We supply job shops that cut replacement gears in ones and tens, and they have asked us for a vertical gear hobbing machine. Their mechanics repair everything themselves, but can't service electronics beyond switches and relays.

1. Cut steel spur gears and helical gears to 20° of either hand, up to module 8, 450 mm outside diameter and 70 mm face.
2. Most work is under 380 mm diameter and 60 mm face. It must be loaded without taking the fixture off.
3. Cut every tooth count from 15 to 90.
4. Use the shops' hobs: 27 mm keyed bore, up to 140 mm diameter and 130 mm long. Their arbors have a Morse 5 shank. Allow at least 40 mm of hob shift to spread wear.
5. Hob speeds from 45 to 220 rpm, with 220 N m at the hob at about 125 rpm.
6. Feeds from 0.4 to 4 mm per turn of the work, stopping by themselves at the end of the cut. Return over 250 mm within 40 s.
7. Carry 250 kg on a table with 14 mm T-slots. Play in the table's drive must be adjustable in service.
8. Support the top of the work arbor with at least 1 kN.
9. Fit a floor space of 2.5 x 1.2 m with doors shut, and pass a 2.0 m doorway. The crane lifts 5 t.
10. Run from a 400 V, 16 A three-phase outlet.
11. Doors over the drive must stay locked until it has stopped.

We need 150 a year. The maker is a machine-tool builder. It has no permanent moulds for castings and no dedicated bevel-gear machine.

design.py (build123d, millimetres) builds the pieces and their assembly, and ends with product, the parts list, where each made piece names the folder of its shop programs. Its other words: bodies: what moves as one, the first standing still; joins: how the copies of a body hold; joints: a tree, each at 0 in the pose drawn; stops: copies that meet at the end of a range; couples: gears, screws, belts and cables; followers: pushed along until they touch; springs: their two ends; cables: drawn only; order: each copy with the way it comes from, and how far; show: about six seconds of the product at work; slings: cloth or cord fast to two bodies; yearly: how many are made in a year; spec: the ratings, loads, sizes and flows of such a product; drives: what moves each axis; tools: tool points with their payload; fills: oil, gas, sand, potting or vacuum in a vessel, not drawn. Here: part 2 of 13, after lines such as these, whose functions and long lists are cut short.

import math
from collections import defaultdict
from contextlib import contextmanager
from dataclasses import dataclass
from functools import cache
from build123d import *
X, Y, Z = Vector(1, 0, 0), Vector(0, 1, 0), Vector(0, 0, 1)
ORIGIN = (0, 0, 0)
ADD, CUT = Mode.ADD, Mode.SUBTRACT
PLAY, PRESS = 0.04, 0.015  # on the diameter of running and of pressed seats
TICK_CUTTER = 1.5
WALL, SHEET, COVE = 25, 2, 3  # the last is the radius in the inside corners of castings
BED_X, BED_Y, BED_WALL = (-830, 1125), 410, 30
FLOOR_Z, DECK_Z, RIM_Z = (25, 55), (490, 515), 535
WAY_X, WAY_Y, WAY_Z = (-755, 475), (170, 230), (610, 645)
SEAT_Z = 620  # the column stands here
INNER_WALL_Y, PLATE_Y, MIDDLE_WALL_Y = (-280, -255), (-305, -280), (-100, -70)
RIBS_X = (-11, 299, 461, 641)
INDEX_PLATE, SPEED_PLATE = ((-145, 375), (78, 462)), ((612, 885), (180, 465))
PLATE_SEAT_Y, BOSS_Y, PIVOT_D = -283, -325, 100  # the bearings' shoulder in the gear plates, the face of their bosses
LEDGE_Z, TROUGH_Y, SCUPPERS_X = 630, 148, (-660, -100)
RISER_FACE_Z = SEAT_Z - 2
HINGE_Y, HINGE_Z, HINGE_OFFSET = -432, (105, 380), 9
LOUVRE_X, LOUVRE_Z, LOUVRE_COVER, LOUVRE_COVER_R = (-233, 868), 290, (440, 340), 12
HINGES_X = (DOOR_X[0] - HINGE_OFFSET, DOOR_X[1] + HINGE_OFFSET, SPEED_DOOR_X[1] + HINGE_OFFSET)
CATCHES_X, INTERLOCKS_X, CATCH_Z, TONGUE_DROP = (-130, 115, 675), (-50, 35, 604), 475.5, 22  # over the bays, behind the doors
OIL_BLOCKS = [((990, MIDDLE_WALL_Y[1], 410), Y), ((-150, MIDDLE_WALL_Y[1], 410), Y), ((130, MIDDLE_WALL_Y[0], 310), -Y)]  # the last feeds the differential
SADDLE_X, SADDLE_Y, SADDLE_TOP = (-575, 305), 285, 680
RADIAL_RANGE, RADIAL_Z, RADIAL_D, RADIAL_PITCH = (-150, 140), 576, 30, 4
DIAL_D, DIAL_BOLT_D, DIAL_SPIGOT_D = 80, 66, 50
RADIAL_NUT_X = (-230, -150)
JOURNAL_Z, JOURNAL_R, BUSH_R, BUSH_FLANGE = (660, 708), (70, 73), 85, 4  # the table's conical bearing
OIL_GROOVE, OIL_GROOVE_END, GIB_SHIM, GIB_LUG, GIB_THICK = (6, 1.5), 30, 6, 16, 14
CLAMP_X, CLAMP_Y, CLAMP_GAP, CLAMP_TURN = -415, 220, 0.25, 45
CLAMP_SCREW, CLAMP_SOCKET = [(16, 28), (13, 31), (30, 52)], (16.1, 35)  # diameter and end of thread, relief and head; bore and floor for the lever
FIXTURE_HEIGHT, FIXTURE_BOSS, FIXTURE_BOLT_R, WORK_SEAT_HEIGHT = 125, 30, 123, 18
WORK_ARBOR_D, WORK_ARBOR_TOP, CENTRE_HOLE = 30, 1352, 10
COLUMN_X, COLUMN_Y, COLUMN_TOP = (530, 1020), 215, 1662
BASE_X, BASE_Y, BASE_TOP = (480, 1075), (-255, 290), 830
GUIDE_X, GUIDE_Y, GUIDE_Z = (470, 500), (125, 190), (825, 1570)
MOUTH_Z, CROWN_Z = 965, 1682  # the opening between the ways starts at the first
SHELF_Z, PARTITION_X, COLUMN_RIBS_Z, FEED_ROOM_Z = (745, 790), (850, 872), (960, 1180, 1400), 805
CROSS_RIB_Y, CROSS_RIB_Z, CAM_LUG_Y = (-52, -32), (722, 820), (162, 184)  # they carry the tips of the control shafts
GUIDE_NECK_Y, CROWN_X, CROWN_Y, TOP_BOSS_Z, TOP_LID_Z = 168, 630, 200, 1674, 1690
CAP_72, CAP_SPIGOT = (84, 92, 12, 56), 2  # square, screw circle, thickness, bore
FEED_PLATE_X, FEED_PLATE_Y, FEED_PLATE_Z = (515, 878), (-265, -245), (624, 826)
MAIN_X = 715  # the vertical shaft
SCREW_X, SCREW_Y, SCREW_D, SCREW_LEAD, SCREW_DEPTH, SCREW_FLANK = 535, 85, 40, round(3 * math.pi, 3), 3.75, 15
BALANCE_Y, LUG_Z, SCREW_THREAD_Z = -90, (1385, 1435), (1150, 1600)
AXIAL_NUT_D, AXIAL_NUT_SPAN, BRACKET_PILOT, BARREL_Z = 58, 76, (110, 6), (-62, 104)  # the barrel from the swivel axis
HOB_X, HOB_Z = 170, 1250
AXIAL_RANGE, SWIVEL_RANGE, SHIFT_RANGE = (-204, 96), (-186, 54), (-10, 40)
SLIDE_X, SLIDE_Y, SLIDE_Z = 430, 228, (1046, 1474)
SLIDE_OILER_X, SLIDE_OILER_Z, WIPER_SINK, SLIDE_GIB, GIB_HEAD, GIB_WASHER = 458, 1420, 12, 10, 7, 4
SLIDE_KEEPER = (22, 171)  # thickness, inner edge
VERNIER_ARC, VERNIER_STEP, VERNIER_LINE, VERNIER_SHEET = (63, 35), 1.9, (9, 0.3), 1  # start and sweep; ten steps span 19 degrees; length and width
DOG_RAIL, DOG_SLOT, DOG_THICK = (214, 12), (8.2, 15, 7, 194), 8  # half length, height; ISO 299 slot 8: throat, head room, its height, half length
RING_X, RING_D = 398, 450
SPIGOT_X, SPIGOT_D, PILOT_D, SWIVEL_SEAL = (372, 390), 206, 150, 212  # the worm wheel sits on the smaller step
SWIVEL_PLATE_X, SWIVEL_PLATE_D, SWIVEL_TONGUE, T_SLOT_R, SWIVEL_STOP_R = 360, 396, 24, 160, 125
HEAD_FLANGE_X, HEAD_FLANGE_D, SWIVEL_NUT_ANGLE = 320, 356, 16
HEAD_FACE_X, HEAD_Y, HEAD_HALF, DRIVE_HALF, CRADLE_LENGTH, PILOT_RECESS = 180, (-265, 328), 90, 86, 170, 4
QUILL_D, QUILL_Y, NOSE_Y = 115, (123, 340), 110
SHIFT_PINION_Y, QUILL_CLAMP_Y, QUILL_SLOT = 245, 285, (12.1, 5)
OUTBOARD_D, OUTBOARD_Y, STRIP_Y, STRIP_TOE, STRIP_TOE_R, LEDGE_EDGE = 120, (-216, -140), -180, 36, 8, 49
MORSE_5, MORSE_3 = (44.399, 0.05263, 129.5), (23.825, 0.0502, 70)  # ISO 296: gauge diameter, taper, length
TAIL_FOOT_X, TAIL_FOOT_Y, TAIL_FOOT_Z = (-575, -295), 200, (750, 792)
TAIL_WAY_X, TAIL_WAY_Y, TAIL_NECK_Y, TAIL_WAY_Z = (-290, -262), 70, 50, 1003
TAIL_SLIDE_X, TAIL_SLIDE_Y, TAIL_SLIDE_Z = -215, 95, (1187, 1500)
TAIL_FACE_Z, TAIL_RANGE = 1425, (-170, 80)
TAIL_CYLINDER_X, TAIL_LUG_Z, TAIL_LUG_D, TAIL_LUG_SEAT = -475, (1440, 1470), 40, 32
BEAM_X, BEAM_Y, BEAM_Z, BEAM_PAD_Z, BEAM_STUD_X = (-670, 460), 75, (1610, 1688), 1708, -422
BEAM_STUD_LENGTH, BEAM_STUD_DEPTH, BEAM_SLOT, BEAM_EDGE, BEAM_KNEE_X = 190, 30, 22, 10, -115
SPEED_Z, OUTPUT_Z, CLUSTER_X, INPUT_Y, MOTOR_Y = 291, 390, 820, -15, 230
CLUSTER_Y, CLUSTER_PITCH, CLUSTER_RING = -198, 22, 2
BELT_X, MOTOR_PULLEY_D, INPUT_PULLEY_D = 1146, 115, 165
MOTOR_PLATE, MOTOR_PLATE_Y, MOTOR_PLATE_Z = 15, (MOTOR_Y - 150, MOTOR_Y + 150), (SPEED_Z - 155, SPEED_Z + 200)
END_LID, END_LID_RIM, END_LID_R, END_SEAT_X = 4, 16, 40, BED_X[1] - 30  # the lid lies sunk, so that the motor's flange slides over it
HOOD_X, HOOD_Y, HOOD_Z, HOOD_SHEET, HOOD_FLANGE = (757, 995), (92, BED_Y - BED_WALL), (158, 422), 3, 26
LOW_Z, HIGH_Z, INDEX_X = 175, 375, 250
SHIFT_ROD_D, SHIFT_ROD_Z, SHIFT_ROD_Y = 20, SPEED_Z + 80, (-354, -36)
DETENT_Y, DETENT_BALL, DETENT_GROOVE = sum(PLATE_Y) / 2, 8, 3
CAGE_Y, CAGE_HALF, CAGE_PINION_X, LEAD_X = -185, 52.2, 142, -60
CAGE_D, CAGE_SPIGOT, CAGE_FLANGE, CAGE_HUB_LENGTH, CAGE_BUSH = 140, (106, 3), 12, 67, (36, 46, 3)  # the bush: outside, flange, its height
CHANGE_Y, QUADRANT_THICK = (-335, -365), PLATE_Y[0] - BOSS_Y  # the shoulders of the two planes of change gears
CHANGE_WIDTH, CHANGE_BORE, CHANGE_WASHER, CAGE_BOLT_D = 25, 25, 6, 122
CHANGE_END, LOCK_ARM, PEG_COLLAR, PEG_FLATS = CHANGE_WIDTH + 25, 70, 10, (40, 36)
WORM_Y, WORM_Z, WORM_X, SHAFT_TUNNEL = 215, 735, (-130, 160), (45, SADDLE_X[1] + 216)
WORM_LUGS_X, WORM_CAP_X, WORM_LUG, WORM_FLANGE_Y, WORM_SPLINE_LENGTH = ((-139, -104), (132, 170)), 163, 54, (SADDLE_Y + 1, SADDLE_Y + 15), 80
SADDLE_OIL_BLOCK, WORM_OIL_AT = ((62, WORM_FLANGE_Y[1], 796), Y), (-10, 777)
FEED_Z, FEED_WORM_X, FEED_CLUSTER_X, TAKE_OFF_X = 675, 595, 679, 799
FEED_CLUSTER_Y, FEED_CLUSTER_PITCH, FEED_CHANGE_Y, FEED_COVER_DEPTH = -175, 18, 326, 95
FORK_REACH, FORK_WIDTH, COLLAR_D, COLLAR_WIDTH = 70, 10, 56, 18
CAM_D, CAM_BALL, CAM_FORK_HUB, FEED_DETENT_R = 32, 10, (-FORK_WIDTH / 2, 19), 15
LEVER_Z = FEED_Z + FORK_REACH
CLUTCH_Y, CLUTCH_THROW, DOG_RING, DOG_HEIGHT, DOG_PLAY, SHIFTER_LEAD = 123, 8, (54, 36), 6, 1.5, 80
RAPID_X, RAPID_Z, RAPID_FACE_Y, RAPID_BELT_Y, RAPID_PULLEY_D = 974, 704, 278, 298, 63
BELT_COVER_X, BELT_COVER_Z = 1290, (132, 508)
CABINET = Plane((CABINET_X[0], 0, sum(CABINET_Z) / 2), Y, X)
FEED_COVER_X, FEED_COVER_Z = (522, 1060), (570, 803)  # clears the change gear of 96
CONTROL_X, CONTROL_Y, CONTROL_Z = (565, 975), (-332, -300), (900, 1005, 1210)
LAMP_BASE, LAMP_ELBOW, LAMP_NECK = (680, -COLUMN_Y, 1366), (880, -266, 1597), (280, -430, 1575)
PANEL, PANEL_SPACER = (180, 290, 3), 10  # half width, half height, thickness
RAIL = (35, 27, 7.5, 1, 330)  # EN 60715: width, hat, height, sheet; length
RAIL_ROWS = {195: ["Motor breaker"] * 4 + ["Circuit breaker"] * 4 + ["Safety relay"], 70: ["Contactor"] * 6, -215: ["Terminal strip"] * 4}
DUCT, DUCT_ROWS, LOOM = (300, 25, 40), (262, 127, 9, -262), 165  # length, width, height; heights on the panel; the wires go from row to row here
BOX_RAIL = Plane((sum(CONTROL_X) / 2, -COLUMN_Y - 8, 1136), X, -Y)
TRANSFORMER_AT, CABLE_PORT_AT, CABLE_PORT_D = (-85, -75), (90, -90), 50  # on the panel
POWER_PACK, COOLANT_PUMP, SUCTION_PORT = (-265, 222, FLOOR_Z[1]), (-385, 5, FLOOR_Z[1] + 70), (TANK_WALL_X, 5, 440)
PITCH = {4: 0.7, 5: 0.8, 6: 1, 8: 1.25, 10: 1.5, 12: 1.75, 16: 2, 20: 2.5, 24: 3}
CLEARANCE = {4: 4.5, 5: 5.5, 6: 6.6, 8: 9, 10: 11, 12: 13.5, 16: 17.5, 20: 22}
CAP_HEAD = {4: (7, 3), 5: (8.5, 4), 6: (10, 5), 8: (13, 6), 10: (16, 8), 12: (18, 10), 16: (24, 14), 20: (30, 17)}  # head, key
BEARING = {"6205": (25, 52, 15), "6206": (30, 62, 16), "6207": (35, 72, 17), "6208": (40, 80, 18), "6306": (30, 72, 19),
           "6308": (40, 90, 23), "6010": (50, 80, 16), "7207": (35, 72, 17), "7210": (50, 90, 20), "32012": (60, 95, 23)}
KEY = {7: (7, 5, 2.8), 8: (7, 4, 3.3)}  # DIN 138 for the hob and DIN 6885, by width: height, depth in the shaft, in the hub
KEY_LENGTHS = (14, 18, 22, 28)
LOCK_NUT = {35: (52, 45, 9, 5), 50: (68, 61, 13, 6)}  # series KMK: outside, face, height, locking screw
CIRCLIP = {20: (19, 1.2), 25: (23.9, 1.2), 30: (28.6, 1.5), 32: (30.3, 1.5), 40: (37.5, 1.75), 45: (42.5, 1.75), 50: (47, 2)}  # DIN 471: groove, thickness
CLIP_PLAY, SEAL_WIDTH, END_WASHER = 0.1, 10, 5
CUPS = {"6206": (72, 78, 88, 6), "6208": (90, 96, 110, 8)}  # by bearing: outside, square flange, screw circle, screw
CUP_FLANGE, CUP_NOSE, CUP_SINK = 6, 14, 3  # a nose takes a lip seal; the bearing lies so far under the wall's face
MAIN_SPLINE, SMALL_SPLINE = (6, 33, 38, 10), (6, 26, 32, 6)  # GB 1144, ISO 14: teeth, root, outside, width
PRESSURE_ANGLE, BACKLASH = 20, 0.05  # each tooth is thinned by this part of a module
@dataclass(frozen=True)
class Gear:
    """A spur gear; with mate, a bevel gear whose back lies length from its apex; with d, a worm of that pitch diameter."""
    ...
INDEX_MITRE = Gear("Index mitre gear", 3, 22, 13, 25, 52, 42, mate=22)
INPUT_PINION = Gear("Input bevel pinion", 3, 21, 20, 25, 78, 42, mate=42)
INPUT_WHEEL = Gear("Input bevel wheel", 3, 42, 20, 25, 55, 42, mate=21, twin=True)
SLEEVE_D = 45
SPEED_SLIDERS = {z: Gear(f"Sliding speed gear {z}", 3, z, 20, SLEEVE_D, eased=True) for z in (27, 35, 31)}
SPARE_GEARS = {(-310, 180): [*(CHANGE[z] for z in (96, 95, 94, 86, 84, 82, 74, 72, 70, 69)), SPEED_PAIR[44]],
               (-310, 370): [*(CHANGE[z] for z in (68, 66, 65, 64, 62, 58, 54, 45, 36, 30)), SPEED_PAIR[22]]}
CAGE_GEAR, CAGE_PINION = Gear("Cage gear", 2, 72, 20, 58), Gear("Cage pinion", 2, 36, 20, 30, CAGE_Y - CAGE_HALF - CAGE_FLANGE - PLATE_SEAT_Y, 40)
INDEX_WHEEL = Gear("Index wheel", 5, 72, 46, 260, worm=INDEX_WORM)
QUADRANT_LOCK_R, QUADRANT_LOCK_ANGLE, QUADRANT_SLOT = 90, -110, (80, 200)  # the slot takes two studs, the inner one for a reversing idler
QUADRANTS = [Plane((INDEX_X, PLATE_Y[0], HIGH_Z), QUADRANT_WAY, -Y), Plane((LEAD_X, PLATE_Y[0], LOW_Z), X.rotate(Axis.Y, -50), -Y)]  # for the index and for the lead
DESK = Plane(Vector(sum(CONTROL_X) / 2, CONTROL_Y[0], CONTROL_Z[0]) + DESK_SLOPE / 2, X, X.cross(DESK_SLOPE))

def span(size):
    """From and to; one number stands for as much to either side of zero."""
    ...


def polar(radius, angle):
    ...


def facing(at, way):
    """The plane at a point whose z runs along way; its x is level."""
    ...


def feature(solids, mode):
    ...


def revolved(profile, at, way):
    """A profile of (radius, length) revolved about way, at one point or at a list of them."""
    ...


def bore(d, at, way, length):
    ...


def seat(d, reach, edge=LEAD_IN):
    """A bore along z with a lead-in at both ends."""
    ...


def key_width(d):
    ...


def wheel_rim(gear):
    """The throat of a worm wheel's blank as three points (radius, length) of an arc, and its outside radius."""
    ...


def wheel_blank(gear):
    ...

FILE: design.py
def wheel_flank(gear, side, height):
    """Points of the flank that the worm generates at a height over the wheel's middle, from the root outward; the gap lies on +x."""
    worm, slope, centres = gear.worm, math.tan(math.radians(PRESSURE_ANGLE)), gear.radius + gear.worm.radius
    rolling = gear.radius * (1 + side * worm.duplex)
    rise, half = rolling * worm.teeth / gear.teeth, (math.pi / 4 + worm.thinned / 2) * gear.module

    def contact(depth):
        r = math.hypot(depth, height)
        along = side * (half - (r - worm.radius) * slope) + rise * math.atan2(height, depth)
        lean = -side * slope * depth / r - rise * height / r**2
        across = (centres - depth - rolling) / lean
        return Vector(centres - depth, across, height + gear.width / 2).rotate(Axis.Z, math.degrees((along - across) / rolling))

    root = math.sqrt((worm.radius + 1.2 * gear.module) ** 2 - height**2)
    tip = next(depth for depth in (centres - rolling - k / 50 for k in range(1000)) if math.hypot(contact(depth).X, contact(depth).Y) > wheel_rim(gear)[1] + 0.5)
    points = [contact(root + (tip - root) * k / 4) for k in range(5)]
    x, y, z = points[0]
    return [Vector(*polar(centres - root, math.degrees(math.atan2(y, x))), z), *points]


def wheel_teeth(gear):
    """A throated worm wheel from z = 0 upward, the first tooth on +x; its flanks touch the worm along lines."""
    sections = []
    for k in range(-3, 4):
        low, high = (wheel_flank(gear, side, k * (gear.width + 1) / 6) for side in (-1, 1))
        flanks = [Edge.make_spline(points, parameters=list(range(5))) for points in (low[1:], high[:0:-1])]
        sections.append(Wire([flanks[0], Edge.make_line(low[-1], high[-1]), flanks[1], *Wire.make_polygon([high[1], high[0], low[0], low[1]], close=False).edges()]))
    wheel_blank(gear)
    gap = Solid.make_loft(sections)
    feature([Rot(0, 0, 360 * (k + 0.5) / gear.teeth) * gap for k in range(gear.teeth)], CUT)


def ticks(d, reach, count, start=0.5, depth=0.3):
    """Scale lines along a cylinder about z, cut by the side of a small cutter."""
    bore(TICK_CUTTER, circle((0, 0, reach[0]), Z, d + TICK_CUTTER - 2 * depth, count, start * 360 / count), Z, reach[1] - reach[0])


# ---------------------------------------------------------------- screw patterns
@dataclass
class Screws:
    """Screws whose heads bear at points and which run along way, through grip and into a thread."""
    d: int
    length: int
    grip: float
    way: Vector
    points: list
    kind: str = "Cap"

    def where(self, test):
        return Screws(self.d, self.length, self.grip, self.way, [p for p in self.points if test(Vector(p))], self.kind)


def clearance(screws, sunk=0):
    bore(CLEARANCE[screws.d], screws.points, screws.way, screws.grip)
    if sunk:
        bore(CAP_HEAD[screws.d][0] + 2, screws.points, -screws.way, sunk)


def tapped(*patterns):
    """Blind threads, 1.5 pitches deeper than their screws go."""
    holes = []
    for s in patterns:
        pitch, r = PITCH[s.d], s.d / 2
        depth = s.length - s.grip + 1.5 * pitch
        profile = [(0, 0), (r, 0), (r, depth), (r - pitch / 2, depth), (r - pitch / 2, depth + 2 * pitch), (0, depth + 2 * pitch)]
        holes += revolved(profile, [Vector(p) + s.way * s.grip for p in s.points], s.way)
    feature(holes, CUT)


def reamed(*patterns):
    for pins in patterns:
        bore(pins.d, pins.points, pins.way, pins.length + 3)


def port(d, pitch, length, at, way, drilled=0):
    """A fine thread for a plug or fitting, and the drilling under it."""
    bore(d, at, way, length)
    bore(d - pitch, at, way, max(drilled, length + 3 * pitch))


def cup_screws(number, at, way):
    d = CUPS[number][3]
    return Screws(d, 16 if d == 6 else 20, CUP_FLANGE, -way, circle(Vector(at) + way * CUP_FLANGE, way, CUPS[number][2], 4))


def end_screw(d, s, way):
    """The screw in the end of a shaft along z whose washer lies at s."""
    return Screws(*((8, 20) if d < 26 else (10, 25)), END_WASHER + 0.5, Z * -way, [(0, 0, s + way * END_WASHER)])


def block_screws(at, way):
    return Screws(6, 25, 16, -way, [facing(at, way).from_local_coords((x, 0, 16)) for x in (-32, 32)])


def grid(xs, ys, zs):
    xs, ys, zs = (v if isinstance(v, (tuple, list)) else (v,) for v in (xs, ys, zs))
    return [(x, y, z) for x in xs for y in ys for z in zs]


def circle(at, way, d, count, start=45):
    return [facing(at, way).from_local_coords(polar(d / 2, start + 360 * k / count)) for k in range(count)]


COLUMN_SCREWS = Screws(20, 70, 40, -Z, [(x, y, SEAT_Z + 40) for x, y in ((497, -233), (462, 312), (1095, -180), (1095, -50), (1095, 312))])
COLUMN_PINS = Screws(16, 70, 40, -Z, [(1095, -125, SEAT_Z + 40), (503, 314, SEAT_Z + 40)])
HINGE_THREADS = Screws(8, 14, 0, Y, [(x, -BED_Y, z + 15) for x in HINGES_X for z in HINGE_Z])
SPEED_PLATE_SCREWS = Screws(10, 40, 25, Y, grid((630, 755, 868), PLATE_Y[0], (195, 452)))
INDEX_PLATE_SCREWS = Screws(10, 40, 25, Y, grid((-128, 358), PLATE_Y[0], (95, 445)) + grid(60, PLATE_Y[0], 445))
SPEED_PLATE_PINS = Screws(10, 40, 25, Y, [(627, PLATE_Y[0], 415), (835, PLATE_Y[0], 195)])
INDEX_PLATE_PINS = Screws(10, 40, 25, Y, [(-128, PLATE_Y[0], 405), (358, PLATE_Y[0], 135)])
# The bearing that locates each shaft of the bed sits in a cup on a wall: bearing, middle of the wall's face, way out
CUP_SEATS = {"input shaft": ("6206", (BED_X[1], INPUT_Y, SPEED_Z), X), "vertical shaft": ("6208", (MAIN_X, 0, DECK_Z[1]), Z),
             "branch shaft": ("6206", (RIBS_X[3] + WALL, 0, LOW_Z), X), "return shaft": ("6206", (RIBS_X[3] + WALL, WORM_Y, HIGH_Z), X),
             "riser shaft": ("6206", (MAIN_X, WORM_Y, RISER_FACE_Z), Z), "lead link shaft": ("6206", (RIBS_X[2] + WALL, SCREW_Y, LOW_Z), X)}
# Bearing, x and z of the shafts that pass through the gear plates and the middle wall
SPEED_SEATS = [("6205", CLUSTER_X, SPEED_Z), ("6306", MAIN_X, SPEED_Z), ("6208", MAIN_X, OUTPUT_Z)]
INDEX_SEATS = [("6010", INDEX_X, LOW_Z), ("6206", CAGE_PINION_X, LOW_Z)]
PIVOT_SEATS = [("6306", INDEX_X, HIGH_Z), ("6306", LEAD_X, LOW_Z)]
MIDDLE_SEATS = [*SPEED_SEATS[:2], ("6308", MAIN_X, OUTPUT_Z), *INDEX_SEATS]
CUP_SCREWS = {name: cup_screws(*place) for name, place in CUP_SEATS.items()}
CAGE_SCREWS = [Screws(8, length, grip, Z * -side, circle((0, 0, side * (CAGE_HALF + CAGE_SPIGOT[1] + grip)), Z, CAGE_BOLT_D, 4))
               for side, length, grip in ((1, 25, 9), (-1, 45, 9 + CAGE_GEAR.width))]
DETENT_SCREWS = Screws(10, 16, 0, -X, [(SPEED_PLATE[0][1], DETENT_Y, SHIFT_ROD_Z)], "Set")
PLANET_LOCK = Screws(8, 70, 0, -Z, [(0, 59, CAGE_HALF + CAGE_SPIGOT[1])])  # a dowel through the planets' pin, under the rear hub
PEG_THREADS = Screws(16, 20, 0, Y, [(x, MIDDLE_WALL_Y[0], z) for x, z in SPARE_GEARS])
CATCH_SCREWS = Screws(4, 25, 15, Y, grid([x + s * 20 for x in CATCHES_X + INTERLOCKS_X for s in (-1, 1)], -BED_Y - 15, CATCH_Z))
OIL_BLOCK_SCREWS, SADDLE_BLOCK_SCREWS = [block_screws(*place) for place in OIL_BLOCKS], block_screws(*SADDLE_OIL_BLOCK)
MOTOR_SCREWS = Screws(12, 25, 11, X, circle((BED_X[1] - 11, MOTOR_Y, SPEED_Z), X, 215, 4))  # IEC 112 B5
MOTOR_PLATE_SCREWS = Screws(12, 40, MOTOR_PLATE + 3, -X,
                            [(BED_X[1] + MOTOR_PLATE + 3, MOTOR_Y + y, SPEED_Z + z) for y, z in ((-68, -135), (105, -135), (-105, 150), (105, 150))])
END_LID_SCREWS = Screws(5, 16, END_LID, -X,
                        grid(END_SEAT_X + END_LID, (0, SCREW_Y), (LOW_Z - 52, LOW_Z + 52)) + grid(END_SEAT_X + END_LID, (-52, SCREW_Y + 52), LOW_Z), "Button")
HOOD_SCREWS = Screws(6, 25, 18, -Y, grid(HOOD_X[0] - 15, HOOD_Y[1] + 18, (HOOD_Z[0] + 25, SPEED_Z, HOOD_Z[1] - 25)))
BELT_COVER_SCREWS = Screws(6, 12, SHEET, -X, grid(BED_X[1] + SHEET, (-330, -90, 330), (BELT_COVER_Z[0] - 12, BELT_COVER_Z[1] + 12)), "Button")
LOUVRE_SCREWS = Screws(6, 12, SHEET, -Y, grid([x + s * (LOUVRE_COVER[0] / 2 - LOUVRE_COVER_R) for x in LOUVRE_X for s in (-1, 1)], BED_Y + SHEET,
                                              [LOUVRE_Z + s * (LOUVRE_COVER[1] / 2 - LOUVRE_COVER_R) for s in (-1, 1)]), "Button")
WAY_COVER_SCREWS = Screws(5, 8, SHEET, -Z, grid((-740, -620), (-158, 158), LEDGE_Z + SHEET), "Button")
GUARD_BRACKETS_X = (-760, -175, 410)
GUARD_SCREWS = Screws(8, 20, 4, -Y, grid(GUARD_BRACKETS_X, BED_Y + 4, (478, 505)))
HOLDER_X = (-464, 106)
HOLDER_SCREWS = Screws(6, 12, 3, -Z, grid([x + s * 70 for x in HOLDER_X for s in (-1, 1)], -368, DECK_Z[1] + 3), "Button")
RADIAL_BRACKET_SCREWS = Screws(6, 25, 12, X, circle((WAY_X[0] - 12, 0, RADIAL_Z), X, DIAL_BOLT_D, 4))
RADIAL_NUT_SCREWS = Screws(8, 25, 12, -X, grid(RADIAL_NUT_X[1] + 12, (-33, 33), RADIAL_Z))
SADDLE_KEEPER_SCREWS = Screws(12, 40, 20, Z, grid((-540, -270, 0, 270), (-262, 262), WAY_Z[0] - 20))
WIPER_SCREWS = [Screws(5, 16, 8, way, grid(x, (-215, -185, 185, 215), WAY_Z[1] + 15), "Button") for x, way in ((SADDLE_X[0] - 8, X), (SADDLE_X[1] + 8, -X))]
GIB_Z, GIB_LUG_X = sum(WAY_Z) / 2, SADDLE_X[0] - GIB_SHIM - GIB_LUG
SADDLE_GIB_SCREWS = Screws(8, 45, GIB_SHIM + GIB_LUG, X, grid(GIB_LUG_X, (-274, -256), GIB_Z))
GIB_LUG_SCREWS = Screws(6, 25, GIB_LUG, X, [(GIB_LUG_X, -WAY_Y[1] - GIB_THICK / 2, GIB_Z)])
CLAMP_PIN = Screws(8, 30, 0, -X, [(15, 0, CLAMP_SOCKET[1] + 9)])
WORM_BRACKET_SCREWS = Screws(8, 20, 7, -Y, grid((-150, -85, -18, 115, 180), SADDLE_Y + 7, (666, 803)) + grid(48, SADDLE_Y + 7, 666))
WORM_BRACKET_PINS = Screws(8, 30, 15, -Y, [(-154, WORM_FLANGE_Y[1], 780), (80, WORM_FLANGE_Y[1], 666)])
WORM_CAP_SCREWS = Screws(6, 16, 6, -X, circle((WORM_CAP_X + 6, WORM_Y, WORM_Z), X, 108, 4))
WINDOW_AT = ((45, -SADDLE_Y - 10, 675), (15, SADDLE_Y + 15, 727))
WINDOW_SCREWS = [Screws(5, 16, 8, way, grid((x - 55, x + 55), y - 8 * way.Y, (z - 28, z + 28)), "Button") for (x, y, z), way in zip(WINDOW_AT, (Y, -Y))]
TAIL_FOOT_SCREWS = Screws(16, 60, 34, -Z, grid((-540, -435, -330), (-182, 182), TAIL_FOOT_Z[0] + 34))
TAIL_FOOT_PINS = Screws(10, 60, 42, -Z, grid(-382, (-182, 182), TAIL_FOOT_Z[1]))
TAIL_KEEPER_SCREWS = Screws(10, 80, 63, -X, grid(TAIL_WAY_X[0] + 63, (-83, 83), (1237, 1312, 1450)))
TAIL_OIL_SCREWS = Screws(12, 25, 0, Y, grid(-243, -TAIL_SLIDE_Y, (1362, 1474)))
TAIL_ARM_SCREWS = Screws(12, 50, 28, X, grid(TAIL_SLIDE_X - 28, (-54, 54), (1386, 1450)))
TAIL_ARM_PINS = Screws(10, 60, 45, X, grid(TAIL_SLIDE_X - 45, (-54, 54), 1418))
TAIL_LUG_AT = (TAIL_WAY_X[1] + PLAY, 0, sum(TAIL_LUG_Z) / 2)  # its shoulder
TAIL_LUG_PIN = Screws(8, 70, 0, -Z, [(TAIL_SLIDE_X - 22, 0, TAIL_SLIDE_Z[1])])
TAIL_GIB_SCREWS = Screws(8, 30, 9, -Y, grid(sum(TAIL_WAY_X) / 2, TAIL_SLIDE_Y + 9, (1210, 1344, 1478)), "Set")
TAIL_LEVER_THREAD = Screws(12, 11, 0, -X, [(25, 0, 22)])
TAIL_CYLINDER_SCREWS = Screws(8, 25, 12, -Z, grid(TAIL_CYLINDER_X, (-38, 38), TAIL_FOOT_Z[0] + 12))
TAIL_ROD_SCREWS = Screws(12, 50, 30, -Z, [(TAIL_CYLINDER_X, 0, TAIL_LUG_Z[1])])
TAIL_LID_AT = (((-570, 0, 1028), -X), ((-460, 120, 1330), Y))
TAIL_LID_SCREWS = [Screws(6, 12, 3, -way, [Vector(at) + way * 3 + Z * 50], "Button") for at, way in TAIL_LID_AT]
TAIL_VALVE_AT = (-450, 128, 1150)
TAIL_VALVE_SCREWS = Screws(6, 16, 6, -Y, circle(Vector(TAIL_VALVE_AT) + Y * 6, Y, 104, 2, 0))
TAIL_VALVE_PORTS = circle(TAIL_VALVE_AT, Y, 32, 2, 0)
BEAM_SCREWS = Screws(16, 60, 34, X, grid(BEAM_X[1] - 34, (-102, 102), (1598, 1662)))
BEAM_PINS = Screws(10, 60, 45, X, grid(BEAM_X[1] - 42, (-102, 102), 1630))
BEAM_STUD_THREAD = Screws(20, BEAM_STUD_DEPTH, 0, -Z, [(BEAM_STUD_X, 0, BEAM_Z[0])])
SLIDE_KEEPER_SCREWS = Screws(12, 70, 52, X, grid(GUIDE_X[1] - 52, (-212, 212), (1070, 1130, 1390, 1450)))
SLIDE_GIB_SCREWS = Screws(8, 25, GIB_HEAD + GIB_WASHER, Z, [(sum(GUIDE_X) / 2, 214, SLIDE_Z[0] - GIB_HEAD - GIB_WASHER)])
SLIDE_WIPERS = [[Plane((GUIDE_X[0] - 15, side * sum(GUIDE_Y) / 2, z), Y, way) for side in (-1, 1)] for z, way in ((SLIDE_Z[0], -Z), (SLIDE_Z[1] - WIPER_SINK, Z))]
SLIDE_WIPER_SCREWS = [Screws(5, 16, 8, -pair[0].z_dir, [w.from_local_coords((x, 0, 8)) for w in pair for x in (-15, 15)], "Button") for pair in SLIDE_WIPERS]
SWIVEL_CUP = ("6208", (SPIGOT_X[0], 0, HOB_Z), -X)
SWIVEL_CUP_SCREWS = cup_screws(*SWIVEL_CUP)
SWIVEL_WHEEL_SCREWS = Screws(6, 25, 11, X, circle((SPIGOT_X[1] - 11, 0, HOB_Z), X, 171, 8, 0))
VERNIER, VERNIER_HOLES = facing((RING_X, 0, HOB_Z), -X), [(*polar(RING_D / 2 - 6.5, angle), VERNIER_SHEET) for angle in (VERNIER_ARC[0] + 3, sum(VERNIER_ARC) - 3)]
VERNIER_SCREWS = Screws(5, 8, VERNIER_SHEET, X, [VERNIER.from_local_coords(p) for p in VERNIER_HOLES], "Button")
MITRE_CAP_SCREWS = Screws(6, 25, 8, -Z, circle((MAIN_X, 0, HOB_Z + BARREL_Z[1] + 8), Z, 108, 4))
SCREW_CAP, INDEX_CAP = facing((SCREW_X, SCREW_Y, SHELF_Z[0]), -Z), facing((BASE_X[0], WORM_Y, WORM_Z), -X)
SCREW_CAP_SCREWS, INDEX_CAP_SCREWS = (Screws(8, 25, CAP_72[2], -cap.z_dir, circle(cap.offset(CAP_72[2]).origin, cap.z_dir, CAP_72[1], 4)) for cap in (SCREW_CAP, INDEX_CAP))
COLUMN_EYES = Screws(20, 30, 0, -Z, grid(MAIN_X + 30, (-150, 150), COLUMN_TOP))  # for lifting
COLUMN_OIL_BLOCK = ((725, CROSS_RIB_Y[0], 778), -Y)
COLUMN_BLOCK_SCREWS = block_screws(*COLUMN_OIL_BLOCK)
APRON_SCREWS = Screws(6, 12, SHEET, Z, grid(462, (-112, 112), SLIDE_Z[0] - SHEET), "Button")
BRACKET_SCREWS = Screws(12, 40, 20, -X, grid(GUIDE_X[0] + 20, (-48, 48), (HOB_Z - 62, HOB_Z + 95)))
AXIAL_NUT_SCREWS = Screws(8, 25, 12, -Z, grid((SCREW_X - AXIAL_NUT_SPAN / 2, SCREW_X + AXIAL_NUT_SPAN / 2), SCREW_Y, LUG_Z[1] + 12))
BALANCE_SCREWS = Screws(8, 25, 12, Z, grid(SCREW_X, (BALANCE_Y - 38, BALANCE_Y + 38), SHELF_Z[0] - 12))
BALANCE_ROD_SCREWS = Screws(12, 70, 50, -Z, [(SCREW_X, BALANCE_Y, LUG_Z[1])])
TOP_CAP_SCREWS = Screws(8, 25, 12, -Z, circle((MAIN_X, 0, TOP_BOSS_Z + 12), Z, 110, 4))
CROWN_SCREWS = Screws(6, 12, 3, -Z, grid((490, 590), (-122, 122), CROWN_Z + 3), "Button")
TOP_LID_SCREWS = Screws(6, 12, 3, -Z, grid((822, 942), (-75, 75), TOP_LID_Z + 3), "Button")
FEED_PLATE_SCREWS = Screws(8, 25, 12, Y, grid((527, 866), FEED_PLATE_Y[1] - 12, (645, 810)) + grid(700, FEED_PLATE_Y[1] - 12, 810))
FEED_PLATE_PINS = Screws(10, 40, 20, Y, [(527, FEED_PLATE_Y[0], 775), (866, FEED_PLATE_Y[0], 680)])
RAPID_SCREWS = Screws(8, 25, 12, -Y, circle((RAPID_X, BASE_Y[1], RAPID_Z), Y, 115, 4))  # IEC 90 B14
RAPID_PLATE_SCREWS = Screws(8, 25, 12, -Y, grid((RAPID_X - 85, RAPID_X + 60), BASE_Y[1], (RAPID_Z - 70, RAPID_Z + 88)))
FEED_COVER_SCREWS = Screws(6, 12, SHEET, -Y, grid((560, 830), BASE_Y[1] + SHEET, FEED_COVER_Z[0] - 12) + grid((560, 1000), BASE_Y[1] + SHEET, FEED_COVER_Z[1] + 12), "Button")
HEAD_SCREWS = Screws(12, 50, 28, X, grid(HEAD_FLANGE_X + 12, (38, 176), (HOB_Z - 113, HOB_Z + 113)))
SWIVEL_SCREWS = Screws(12, 90, 78, X, circle((RING_X - 66, 0, HOB_Z), X, 2 * T_SLOT_R, 4))
SWIVEL_STOP = Screws(10, 40, 0, -X, [(RING_X + 10, SWIVEL_STOP_R, HOB_Z)])
OUTBOARD_SCREWS = Screws(10, 25, 8, X, grid(HEAD_FACE_X - 8, (STRIP_Y - 45, STRIP_Y + 45), (HOB_Z - 75, HOB_Z + 75)))
GEAR_COVER_SCREWS = Screws(6, 25, 10, -Y, [(HOB_X + u, HEAD_Y[1] + 10, HOB_Z + v) for u, v in ((-130, 0), polar(130, 58), polar(130, -58), (150, 62), (150, -62))])
QUILL_SCREWS = Screws(12, 40, 0, -Z, [(HOB_X, QUILL_CLAMP_Y, HOB_Z + QUILL_D / 2 - QUILL_SLOT[1] + 40)])
DRAWBAR_THREAD = Screws(20, 35, 0, -Z, [(0, 0, NOSE_Y + MORSE_5[2])])
QUADRANT_SCREWS = Screws(12, 40, QUADRANT_THICK + 3, Y, [q.from_local_coords((*polar(QUADRANT_LOCK_R, QUADRANT_LOCK_ANGLE), QUADRANT_THICK + 3)) for q in QUADRANTS])
PILLAR_THREAD = Screws(12, 14, 0, Y, [(CAGE_PINION_X - LOCK_ARM, PLATE_Y[0], LOW_Z)])
PANEL_FACE = CABINET.offset(SHEET + PANEL_SPACER + PANEL[2])
CABINET_SCREWS = Screws(8, 25, SHEET + PANEL_SPACER + PANEL[2], -X, [PANEL_FACE.from_local_coords(p) for p in grid((-160, 160), (-268, 272), 0)])
RAIL_SCREWS = Screws(5, 8, RAIL[3], -X, [PANEL_FACE.from_local_coords(p) for p in grid((-155, 155), list(RAIL_ROWS), RAIL[3])], "Button")
TRANSFORMER_SCREWS = Screws(5, 8, 2, -X, [PANEL_FACE.from_local_coords(Vector(p) + TRANSFORMER_AT) for p in grid((-45, 45), (-52, 52), 2)], "Button")
CONTROL_SCREWS = Screws(8, 20, 8, Y, grid((620, 920), -COLUMN_Y - 8, (1050, 1165)))
DESK_SCREWS = Screws(5, 8, SHEET, -DESK.z_dir, [DESK.from_local_coords(p) for p in grid((-193, 193), (-44, 44), SHEET)], "Button")
FRONT_SCREWS = Screws(5, 8, SHEET, Y, grid((CONTROL_X[0] + 14, CONTROL_X[1] - 14), CONTROL_Y[1] - SHEET, (CONTROL_Z[1] + 14, CONTROL_Z[2] - 12)), "Button")
LAMP_SCREWS = Screws(6, 16, 6, Y, grid((LAMP_BASE[0] - 36, LAMP_BASE[0] + 36), -COLUMN_Y - 6, (LAMP_BASE[2] - 36, LAMP_BASE[2] + 36)))
WHEEL_SCREWS = Screws(10, 40, 24, Z, circle((0, 0, WORM_Z + INDEX_WHEEL.width / 2 - 24), Z, 300, 6, 0))
WHEEL_PINS = Screws(10, 60, INDEX_WHEEL.width, Z, circle((0, 0, WORM_Z - INDEX_WHEEL.width / 2), Z, 300, 2, 30))
TABLE_RING_SCREWS = Screws(8, 25, 12, Z, circle((0, 0, JOURNAL_Z[0] - PLAY - 12), Z, 110, 4))
ARBOR_SCREWS = Screws(12, 80, 56, -Y, [(0, WORK_ARBOR_D / 2 + 80, FIXTURE_HEIGHT - 13)])  # its point keeps the work arbor from turning in the fixture
RADIAL_STOP_SCREWS = Screws(12, 25, 0, -Z, [(RADIAL_NUT_X[1] + RADIAL_RANGE[1] + CAP_HEAD[12][0] / 2, 0, DECK_Z[1])])
DOG_RAILS = [Plane((GUIDE_X[1] + SLIDE_KEEPER[0] / 2, side * SLIDE_Y, sum(SLIDE_Z) / 2), X, Y * side) for side in (-1, 1)]
DOG_RAIL_SCREWS = Screws(6, 16, 5, -Z, grid(0, span(DOG_RAIL[0] - 10), 5))
LIMIT_SWITCHES_AT, PLUNGER = [(CONTROL_X[0], -240, 1110), (CONTROL_X[0], 240, 1270)], (30, 24)  # for down and up; the plunger's tip lies so far above and before
LIMIT_PORT = (640, COLUMN_Y, 1255)
LIMIT_SCREWS = [Screws(4, 25, 17, X, grid(x - 17, y, (z - 30, z))) for x, y, z in LIMIT_SWITCHES_AT]
BOX_RAIL_SCREWS = Screws(5, 8, RAIL[3], Y, [BOX_RAIL.from_local_coords(p) for p in grid((-155, 155), 0, RAIL[3])], "Button")
DUCT_SCREWS = Screws(5, 8, 2, -X, [PANEL_FACE.from_local_coords(p) for p in grid((-135, 135), DUCT_ROWS, 2)], "Button")
PACK_SCREWS = Screws(8, 20, 4, -Z, grid((POWER_PACK[0] - 110, POWER_PACK[0] + 110), (POWER_PACK[1] - 135, POWER_PACK[1] + 135), FLOOR_Z[1] + 4))
PUMP_SCREWS = Screws(8, 20, 8, -Z, grid((COOLANT_PUMP[0] - 14, COOLANT_PUMP[0] + 254), (COOLANT_PUMP[1] - 35, COOLANT_PUMP[1] + 35), FLOOR_Z[1] + 8))
SCREEN_AT, SCREEN = (-630, 310, DECK_Z[1]), (150, 72)  # it lies open in the rear gutter, over the tank's hand hole
SCREEN_SCREWS = Screws(5, 8, SHEET, -Z, grid([SCREEN_AT[0] + x for x in span(SCREEN[0] - 10)], SCREEN_AT[1], DECK_Z[1] + SHEET), "Button")
RATING_PLATE_AT = (893, -COLUMN_Y, 1337)
RATING_SCREWS = Screws(5, 8, 1, Y, grid((825, 961), -COLUMN_Y - 1, (1303, 1371)), "Button")


# ---------------------------------------------------------------- copies, joints and the gear trains
PLACES, BODIES = defaultdict(list), {"frame": []}
JOINS, JOINTS, COUPLES, STOPS, FOLLOWERS, SPRINGS = [], [], [], [], [], []


def put(piece, place=Location(), body="frame"):
    """Adds a copy and returns its name. The place may be a function, for what turns with a shaft."""
    PLACES[piece].append(place.location if isinstance(place, Plane) else place)
    BODIES.setdefault(body, []).append(f"{piece}-{len(PLACES[piece])}")
    return BODIES[body][-1]


def join(a, b, how="press"):
    JOINS.append([a, b, how])
    return a


def joint(name, kind, on, at, axis, **more):
    """A joint that moves the body of the same name."""
    JOINTS.append({"name": name, "type": kind, "on": on, "moves": name, "at": list(Vector(at)), "axis": list(axis), **more})
    return JOINTS[-1]


def stops(name, ends, *pairs):
    STOPS.extend({"joint": name, "at": at, "between": list(pair)} for at, pair in zip(ends, pairs * 2))


def step(copies, way=None, travel=0, **more):
    copies = {"put": [copies] if isinstance(copies, str) else list(copies)}
    return {**copies, **more} if way is None else {**copies, "from": list(way), "travel": travel, **more}


def moves(copies, *path):
    return step(copies, path=[list(Vector(p)) for p in path])


def group(name, *steps):
    return {"group": name, "steps": list(steps)}


def screw_in(screws, body="frame", turn=Location()):
    """Places the screws of a pattern and returns their step of assembly."""
    copies = [put(f"{screws.kind} screw M{screws.d}x{screws.length}", turn * facing(p, -screws.way).location, body) for p in screws.points]
    return step(copies, Plane(turn * facing(ORIGIN, -screws.way).location).z_dir, screws.length + 2)


def pin_in(pins, into, body="frame", turn=Location()):
    """Likewise for dowels."""
    copies = [join(put(f"Dowel {pins.d}x{pins.length}", turn * facing(p, pins.way).location, body), into) for p in pins.points]
    return step(copies, Plane(turn * facing(ORIGIN, -pins.way).location).z_dir, pins.length + 2)


def screw_round(screws, path, body="frame"):
    """Likewise for screws that come round a corner; path gives the moves outward from a screw's place."""
    return [moves(copy, *path(Vector(p))) for copy, p in zip(screw_in(screws, body)["put"], screws.points)]


@dataclass
class Mounted:
    copy: str
    gear: Gear
    shaft: "Shaft"
    s: float
    flip: bool

    def toward(self, mate):
        """From this gear's axis to where its teeth meet the mate's."""
        axis, gap = self.shaft.axis, mate.shaft.point(mate.s) - self.shaft.point(self.s)
        if self.gear.mate:
            return mate.shaft.axis * (-1 if mate.flip else 1)
        across = axis.cross(mate.shaft.axis)
        return (across * gap.dot(across) if across.length > 0.5 else gap - axis * gap.dot(axis)).normalized()

    def tooth_travel(self, mate):
        return -self.shaft.axis if self.gear.d else self.shaft.axis.cross(self.toward(mate))

class Shaft:
    """An axis of the transmission with all that turns on it. Places along it are measured from at, which for most shafts makes them the machine's coordinate in that direction."""

    def __init__(self, piece, at, axis, start=0, steps=(), spline=None, on="frame", name=None, locked=False, shoulder=None):
        self.name, self.at, self.axis, self.on = name or piece.lower(), Vector(at), axis, on
        self.start, self.steps, self.spline, self.x = start, list(steps), spline, facing(at, axis).x_dir
        self.keyseats, self.grooves, self.end_screws, self.items, self.units, self.key_sides = [], [], [], [], {}, {}
        self.body = on if locked else self.name
        self.shoulder = shoulder if shoulder is not None or not steps else max(steps)[1] - 0.5
        self.copy = piece and put(piece, self.place(0), self.body)
        self.joint = None if locked else joint(self.name, "hinge", on, self.point(self.shoulder or 0), axis)

    def point(self, s):
        return self.at + self.axis * s

    def place(self, s, flip=False, out=0):
        return lambda: Plane(self.point(s) + self.x * out, self.x * math.copysign(1, out), -self.axis if flip else self.axis).location

    def carry(self, piece, s, flip=False, middle=None):
        copy = put(piece, self.place(s, flip), self.body)
        self.items.append((s + (-1 if flip else 1) if middle is None else middle, [copy]))
        return copy

    def key(self, s, d, length=18, side=1):
        self.keyseats.append((d, s, length, side))
        copy = put(f"Key {key_width(d)}x{length}", self.place(s, out=side * (d / 2 - KEY[key_width(d)][1])), self.body)
        self.key_sides[copy] = side
        self.items.append((s, [copy]))

    def fix(self, piece, s, flip=False):
        """Something round the shaft that stays with the housing."""
        copy = put(piece, facing(self.point(s), -self.axis if flip else self.axis), self.on)
        self.items.append((s + (-1 if flip else 1), [copy]))
        return copy

    def size_at(self, s):
        return round(next(d for d, end in self.steps if end > s))

    def gear(self, gear, s, flip=False, pressed=True, keyed=True):
        """A keyed gear, placed by its apex (bevel), its middle (worm) or its first face. A bevel gear on the shaft's end has a washer and screw."""
        way, (near, far) = -1 if flip else 1, gear.seat
        middle = s + way * (near + far) / 2
        if keyed and not gear.spline:
            spare = 2 if far - near <= 20 else 5 if gear.twin else 6
            for side in (1, -1)[:1 + gear.twin]:
                self.key(middle, gear.bore, max(n for n in KEY_LENGTHS if n <= far - near - spare), side)
        copy = self.carry(gear.name, s, flip, middle + math.copysign(4, middle - self.shoulder))
        if pressed:
            join(copy, self.copy)
        if gear.mate and s + way * gear.stub in (self.start, self.steps[-1][1]):
            self.end_washer(s + way * gear.face, -way)
        return Mounted(copy, gear, self, s, flip)

    def end_washer(self, s, way):
        screw = end_screw(self.size_at(s - 2 * way), s, way)
        self.end_screws.append(screw)
        self.carry(f"End washer M{screw.d}", s, way < 0)
        self.carry(f"Cap screw M{screw.d}x{screw.length}", s + way * END_WASHER, way < 0)

    def set_screw(self, s, r):
        """An M8 set screw whose point bears at a radius."""
        self.items.append((s + math.copysign(30, s - (self.shoulder or 0)), [put("Set screw M8x10", lambda: facing(self.point(s) + self.x * (r + 10), self.x).location, self.body)]))

    def lock_nut(self, d, s, flip=False):
        self.carry(f"Lock nut KMK{d // 5}", s, flip, s + LOCK_NUT[d][2] / (-2 if flip else 2))

    def change_gear(self, gear, s):
        way = 1 if s > 0 else -1
        mounted = self.gear(gear, s, way < 0, pressed=False)
        self.carry("Change gear washer", s + way * CHANGE_WIDTH, way < 0)
        self.carry("Nut M16", s + way * (CHANGE_WIDTH + CHANGE_WASHER), way < 0)
        return mounted

    def bearing(self, number, s, housing):
        inner, outer = put(f"Inner ring {number}", self.place(s), self.body), put(f"Outer ring {number}", self.place(s), self.on)
        journal = next(k for k, (_, end) in enumerate(self.steps) if end > s + 1)
        self.steps[journal] = (tight(BEARING[number][0]), self.steps[journal][1])  # k6
        join(inner, self.copy)
        join(outer, housing)
        self.items.append((s + BEARING[number][2] / 2, [inner, outer]))

    def in_cup(self, seat=None, sealed=False):
        """The locating bearing, between the shoulder and the clip of a flanged cup; the flange is ground to set the bevel gears' mesh."""
        number, at, out = seat or CUP_SEATS[self.name]
        way, (_, outside, width) = round(out.dot(self.axis)), BEARING[number]
        top = Vector(at).dot(self.axis) - way * CUP_SINK
        cup = put(f"Sealed cup {outside}" if sealed else f"Bearing cup {outside}", facing(at, out), self.on)
        self.bearing(number, min(top, top - way * width), cup)
        middle, rings = self.items.pop()
        name = f"{self.name} cup"
        clip = put(f"Bore clip {outside}", facing(self.point(top), out), self.on)
        self.units["@" + name] = lambda: group(name, step(cup), step(rings, out, 40), step(clip, out, 15))
        self.items.append((middle, ["@" + name]))
        if sealed:
            join(self.fix(f"Lip seal {BEARING[number][0]}x{outside}", top + way * (CUP_SINK + CUP_NOSE - 1), way > 0), cup)
        return top

    def in_plate(self, number, plate, sealed=True):
        """The locating bearing, between the shoulder of a gear plate and two clips, and the lip seal before it."""
        d, outside, width = BEARING[number]
        self.bearing(number, PLATE_SEAT_Y - width, plate)
        self.circlip(PLATE_SEAT_Y - width, -1)
        self.fix(f"Bore clip {outside}", PLATE_SEAT_Y - width, True)
        join(self.fix(f"Lip seal {d}x{outside}" if sealed else f"Sealing cap {outside}", BOSS_Y), plate)

    def circlip(self, s, way=1):
        """A clip that lies against the place s, on the side that way names."""
        d = self.size_at(s + way / 2)
        self.grooves.append((d, sorted((s, s + way * (CIRCLIP[d][1] + CLIP_PLAY)))))
        return self.carry(f"Circlip {d}", s, way < 0)

    def fit(self, low=-1e4, high=1e4):
        """The steps that put on what sits between two places, from the shoulder outward."""
        steps, (first, last) = [], (self.start, self.steps[-1][1])
        for s, copies in sorted((i for i in self.items if low < i[0] < high), key=lambda i: abs(i[0] - self.shoulder)):
            if copies[0] in self.units:
                steps.append(self.units[copies[0]]())
            way, travel = (self.axis, last - s + 45) if s > self.shoulder else (-self.axis, s - first + 45)
            if copies[0] in self.key_sides:
                steps.append(moves(copies, self.x * 7 * self.key_sides[copies[0]], way * travel))
            else:
                steps.append(step(copies, *((self.x, 25) if copies[0].startswith("Set screw") else (way, travel))))
        return steps

    def built(self, low=-1e4, high=1e4):
        return group(self.name, step(self.copy), *self.fit(low, high))


def mesh(a, b, driver=None, couple=True):
    """Turns b's shaft until a gap of b faces a tooth of a. b follows a, unless it is named as the driver."""
    sense = round(a.tooth_travel(b).dot(b.tooth_travel(a)))

    def turn_to(gear, mate):
        way = gear.toward(mate)
        return math.degrees(math.atan2(gear.shaft.x.cross(way).dot(gear.shaft.axis), gear.shaft.x.dot(way)))

    pitch = 360 / b.gear.teeth
    angle = turn_to(b, a) + sense * (0.5 - turn_to(a, b) * a.gear.teeth / 360) * pitch
    b.shaft.x = b.shaft.x.rotate(Axis(ORIGIN, b.shaft.axis), math.remainder(angle, pitch))
    if driver is b:
        a, b = b, a
    if couple:
        COUPLES.append({"follows": b.shaft.name, "drive": a.shaft.name, "ratio": sense * a.gear.teeth / b.gear.teeth, "between": [b.copy, a.copy]})


def splined(a, b):
    b.x = a.x
    COUPLES.append({"follows": b.name, "drive": a.name, "ratio": 1, "between": [b.copy, a.copy]})


def tight(d):
    return d + PRESS


def change_shaft(piece, x, z, shoulder, steps, spline=None, **more):
    """A shaft whose front end takes a change gear. The nut clamps a keyed gear; over splines its washer seats on the shaft."""
    end = shoulder - CHANGE_WIDTH + (0 if spline else 1)
    return Shaft(piece, (x, 0, z), Y, shoulder - CHANGE_END, [(16, end), (spline[2] if spline else CHANGE_BORE - PRESS, shoulder), *steps],
                 spline and (spline, (end, shoulder)), **more)


def cup_shoulder(name):
    """Where the bearing in a shaft's cup begins."""
    number, at, way = CUP_SEATS[name]
    return Vector(at).dot(way) - CUP_SINK - BEARING[number][2]


def link_shaft(piece, name, at, axis, apexes, last=INDEX_MITRE):
    """A shaft with a bevel gear on each end; its first bearing floats in the bed, the second locates it."""
    (a, b), back = apexes, INDEX_MITRE.length
    shaft = Shaft(piece, at, axis, a + INDEX_MITRE.stub,
                  [(tight(25), a + back), (30, a + back + BEARING["6306"][2]), (37, cup_shoulder(name)), (30, b - back), (tight(25), b - INDEX_MITRE.stub)], name=name)
    shaft.bearing("6306", a + back, "Bed-1")
    if (top := shaft.in_cup()) < b - back:
        shaft.circlip(top)
    return shaft, shaft.gear(INDEX_MITRE, a), shaft.gear(last, b, True)


def mitre_shaft(piece, x, z, shoulder, apex):
    """A shaft from the change gears back through the index gear plate to a mitre gear."""
    back = apex - INDEX_MITRE.length
    journal = back - BEARING["6306"][2]
    shaft = change_shaft(piece, x, z, shoulder, [(30, PLATE_SEAT_Y), (37, journal), (30, back), (tight(25), apex - INDEX_MITRE.stub)])
    shaft.in_plate("6306", "Index gear plate-1")
    shaft.bearing("6306", journal, "Bed-1")
    return shaft, shaft.gear(INDEX_MITRE, apex, True)


def stud_gears(name, stud, gears):
    """A bronze bush with its own keys, which turns on a quadrant's stud, and the change gears on it."""
    bush = Shaft("Stud bush", (stud.origin.X, 0, stud.origin.Z), Y, CHANGE_Y[1] - CHANGE_WIDTH,
                 [(CHANGE_BORE - PLAY, CHANGE_Y[1]), (34, CHANGE_Y[0] - CHANGE_WIDTH), (CHANGE_BORE - PLAY, CHANGE_Y[0])], name=name)
    return bush, *(bush.gear(gear, y, True, pressed=False, keyed=False) for gear, y in zip(gears, CHANGE_Y))


def shifter(name, piece, x, fork_y, rib_y, reach, pairs):
    """A hub on a barrel cam. The fork slides on the cam, a ball leads it along the groove, and it moves a sleeve along its splines."""
    wall_y, ball_at = FEED_PLATE_Y[1], Vector(x, fork_y + sum(CAM_FORK_HUB) / 2, LEVER_Z + CAM_D / 2)
    fork, ball = put("Shift fork", Plane((x, fork_y, FEED_Z), X, Y), name), put("Cam ball", Pos(ball_at), name)
    slide = joint(name, "slide", "frame", (x, ball_at.Y, LEVER_Z), Y, range=list(reach))
    stops(name, reach, *pairs)
    shaft = Shaft(piece, (x, wall_y, LEVER_Z), Y, -SHIFTER_NECK - 28, SHIFTER_HEAD + in_rib(CAM_D, rib_y), name=f"{name} hub", shoulder=0)
    shaft.key(-SHIFTER_NECK - 14, 25)
    join(shaft.carry("Lever hub", -SHIFTER_NECK - PLAY, True, -SHIFTER_NECK - 14), shaft.copy)
    COUPLES.append({"follows": shaft.name, "drive": name, "ratio": 360 / SHIFTER_LEAD, "between": [shaft.copy, ball]})
    screw = put("Set screw M12x16", Pos(ball_at + Z * (CAM_BALL / 2 + 16)), name)
    unit = group(f"{name} fork", step(shaft.copy), step(fork, Y, rib_y[1] - fork_y + 10), step(ball, Z, 30), step(screw, Z, 18))
    return slide, shaft, ball_at.Y - wall_y, [unit, step(f"@{name} fork", Z, 40)]


def in_rib(d, rib_y):
    """The last steps of a control shaft, whose tip runs in a rib of the column."""
    near, far = (y - FEED_PLATE_Y[1] for y in rib_y)
    return [(d - PLAY, near - 1), (16 - PLAY, far - 2)]


def cluster(piece, name, spline_shaft, gears, y, pitch, shift):
    """Three gears on a splined sleeve, the middle one at y."""
    width = next(iter(gears.values())).width
    length = 2 * pitch + width
    sleeve = Shaft(piece, spline_shaft.point(y - length / 2), Y, -SLEEVE_NOSE, [(tight(SLEEVE_D), length), *collar(length)], name=name, on=shift, shoulder=length)
    sleeve.circlip(0, -1)
    for k in (0, 1):
        sleeve.carry("Cluster ring", k * pitch + width)
    return sleeve, {z: sleeve.gear(gear, k * pitch) for k, (z, gear) in enumerate(gears.items())}


def collar(s):
    rim = (COLLAR_WIDTH - FORK_WIDTH) / 2 - PLAY
    return [(COLLAR_D, s + rim), (SLEEVE_D, s + COLLAR_WIDTH - rim), (COLLAR_D, s + COLLAR_WIDTH)]


SHIFTER_NECK, SLEEVE_NOSE = 25, 4
SHIFTER_HEAD = [(tight(25), -SHIFTER_NECK), (25 - PLAY, 0)]
REAR_END = [(CHANGE_BORE - PRESS, FEED_CHANGE_Y + CHANGE_WIDTH - 1), (16, FEED_CHANGE_Y + CHANGE_END)]

# The axes
joint("radial feed", "slide", "frame", (0, 0, WAY_Z[1]), X, range=list(RADIAL_RANGE),
      after={"axial feed": AXIAL_RANGE[1], "tailstock": TAIL_RANGE[1], "hob shift": SHIFT_RANGE[1]})
joint("axial feed", "slide", "frame", (GUIDE_X[0], 0, HOB_Z), Z, range=list(AXIAL_RANGE))
joint("tailstock", "slide", "radial feed", (TAIL_WAY_X[1], 0, TAIL_FACE_Z), Z, range=list(TAIL_RANGE), after={"tail clamp": -CLAMP_TURN})
swivel = joint("head swivel", "hinge", "axial feed", (RING_X - 12, 0, HOB_Z), X, range=list(SWIVEL_RANGE), after={"axial feed": 60, "radial feed": RADIAL_RANGE[0]})
hob_shift = joint("hob shift", "slide", "head swivel", (HOB_X, SHIFT_PINION_Y, HOB_Z), Y, range=list(SHIFT_RANGE))

# Hob drive: belt 115/165, bevels 21/42, cluster, change pair, three mitre pairs, 18/72.
main_motor = Shaft("Main motor shaft", (BED_X[1], MOTOR_Y, SPEED_Z), X, 0, [(28, 60)], name="main motor", shoulder=0)
join(main_motor.carry("Motor pulley", BELT_X - BED_X[1], middle=40), main_motor.copy)
main_motor.set_screw(BELT_X - BED_X[1] - 8, 17)

input_back = CLUSTER_X + INPUT_PINION.length
input_shaft = Shaft("Input shaft", (0, INPUT_Y, SPEED_Z), X, CLUSTER_X + INPUT_PINION.stub,
                    [(tight(25), input_back), (30, input_back + 19), (37, cup_shoulder("input shaft")), (30, BELT_X), (tight(28), BELT_X + 49.5)])
input_pinion = input_shaft.gear(INPUT_PINION, CLUSTER_X)
input_shaft.bearing("6306", input_back, "Bed-1")
input_shaft.circlip(input_shaft.in_cup(sealed=True))
input_shaft.key(BELT_X + 25, 28, 28)
join(input_shaft.carry("Input pulley", BELT_X, middle=BELT_X + 26), input_shaft.copy)
input_shaft.end_washer(BELT_X + 50, 1)

CLUSTER_SPLINE, WHEEL_SPACER = (PLATE_SEAT_Y, -93), 8
cluster_shaft = Shaft("Speed cluster shaft", (CLUSTER_X, 0, SPEED_Z), Y, -302, [(25, PLATE_SEAT_Y), (32, CLUSTER_SPLINE[1]), (tight(25), INPUT_Y - INPUT_WHEEL.stub)],
                      (SMALL_SPLINE, CLUSTER_SPLINE), shoulder=CLUSTER_Y)
cluster_shaft.in_plate("6205", "Speed gear plate-1", sealed=False)
cluster_shaft.bearing("6205", CLUSTER_SPLINE[1], "Bed-1")
cluster_shaft.carry("Feed shaft spacer", INPUT_Y - INPUT_WHEEL.length - WHEEL_SPACER)
input_wheel = cluster_shaft.gear(INPUT_WHEEL, INPUT_Y, True)
speed_sleeve, speed_sliders = cluster("Speed cluster sleeve", "speed cluster", cluster_shaft, SPEED_SLIDERS, CLUSTER_Y, CLUSTER_PITCH, "speed shift")
SPEED_GEARS_Y, SPEED_THROW = (CLUSTER_Y - 3 * CLUSTER_PITCH - 10, CLUSTER_Y + 3 * CLUSTER_PITCH + 10), 2 * CLUSTER_PITCH
speed_clips = [cluster_shaft.circlip(SPEED_GEARS_Y[0] - SLEEVE_NOSE, -1), cluster_shaft.circlip(SPEED_GEARS_Y[1] + COLLAR_WIDTH)]

# A knob behind the door pulls the cluster into one of three places, where a sprung ball holds its rod.
SPEED_FORK_Y, SPEED_FORK_HUB = CLUSTER_Y + CLUSTER_PITCH + 10 + COLLAR_WIDTH / 2, (-19, FORK_WIDTH / 2)
joint("speed shift", "slide", "frame", (CLUSTER_X, DETENT_Y, SHIFT_ROD_Z), Y, range=list(span(SPEED_THROW)), holds_by=["Detent ball-1", "Speed shift rod-1"])
stops("speed shift", span(SPEED_THROW), *((speed_sleeve.copy, clip) for clip in speed_clips))
shift_rod = Shaft("Speed shift rod", (CLUSTER_X, 0, SHIFT_ROD_Z), Y, SHIFT_ROD_Y[0] - 14, [(8, SHIFT_ROD_Y[0]), (SHIFT_ROD_D - PLAY, SHIFT_ROD_Y[1])],
                  on="speed shift", locked=True, shoulder=SPEED_FORK_Y)
shift_rod.x = X
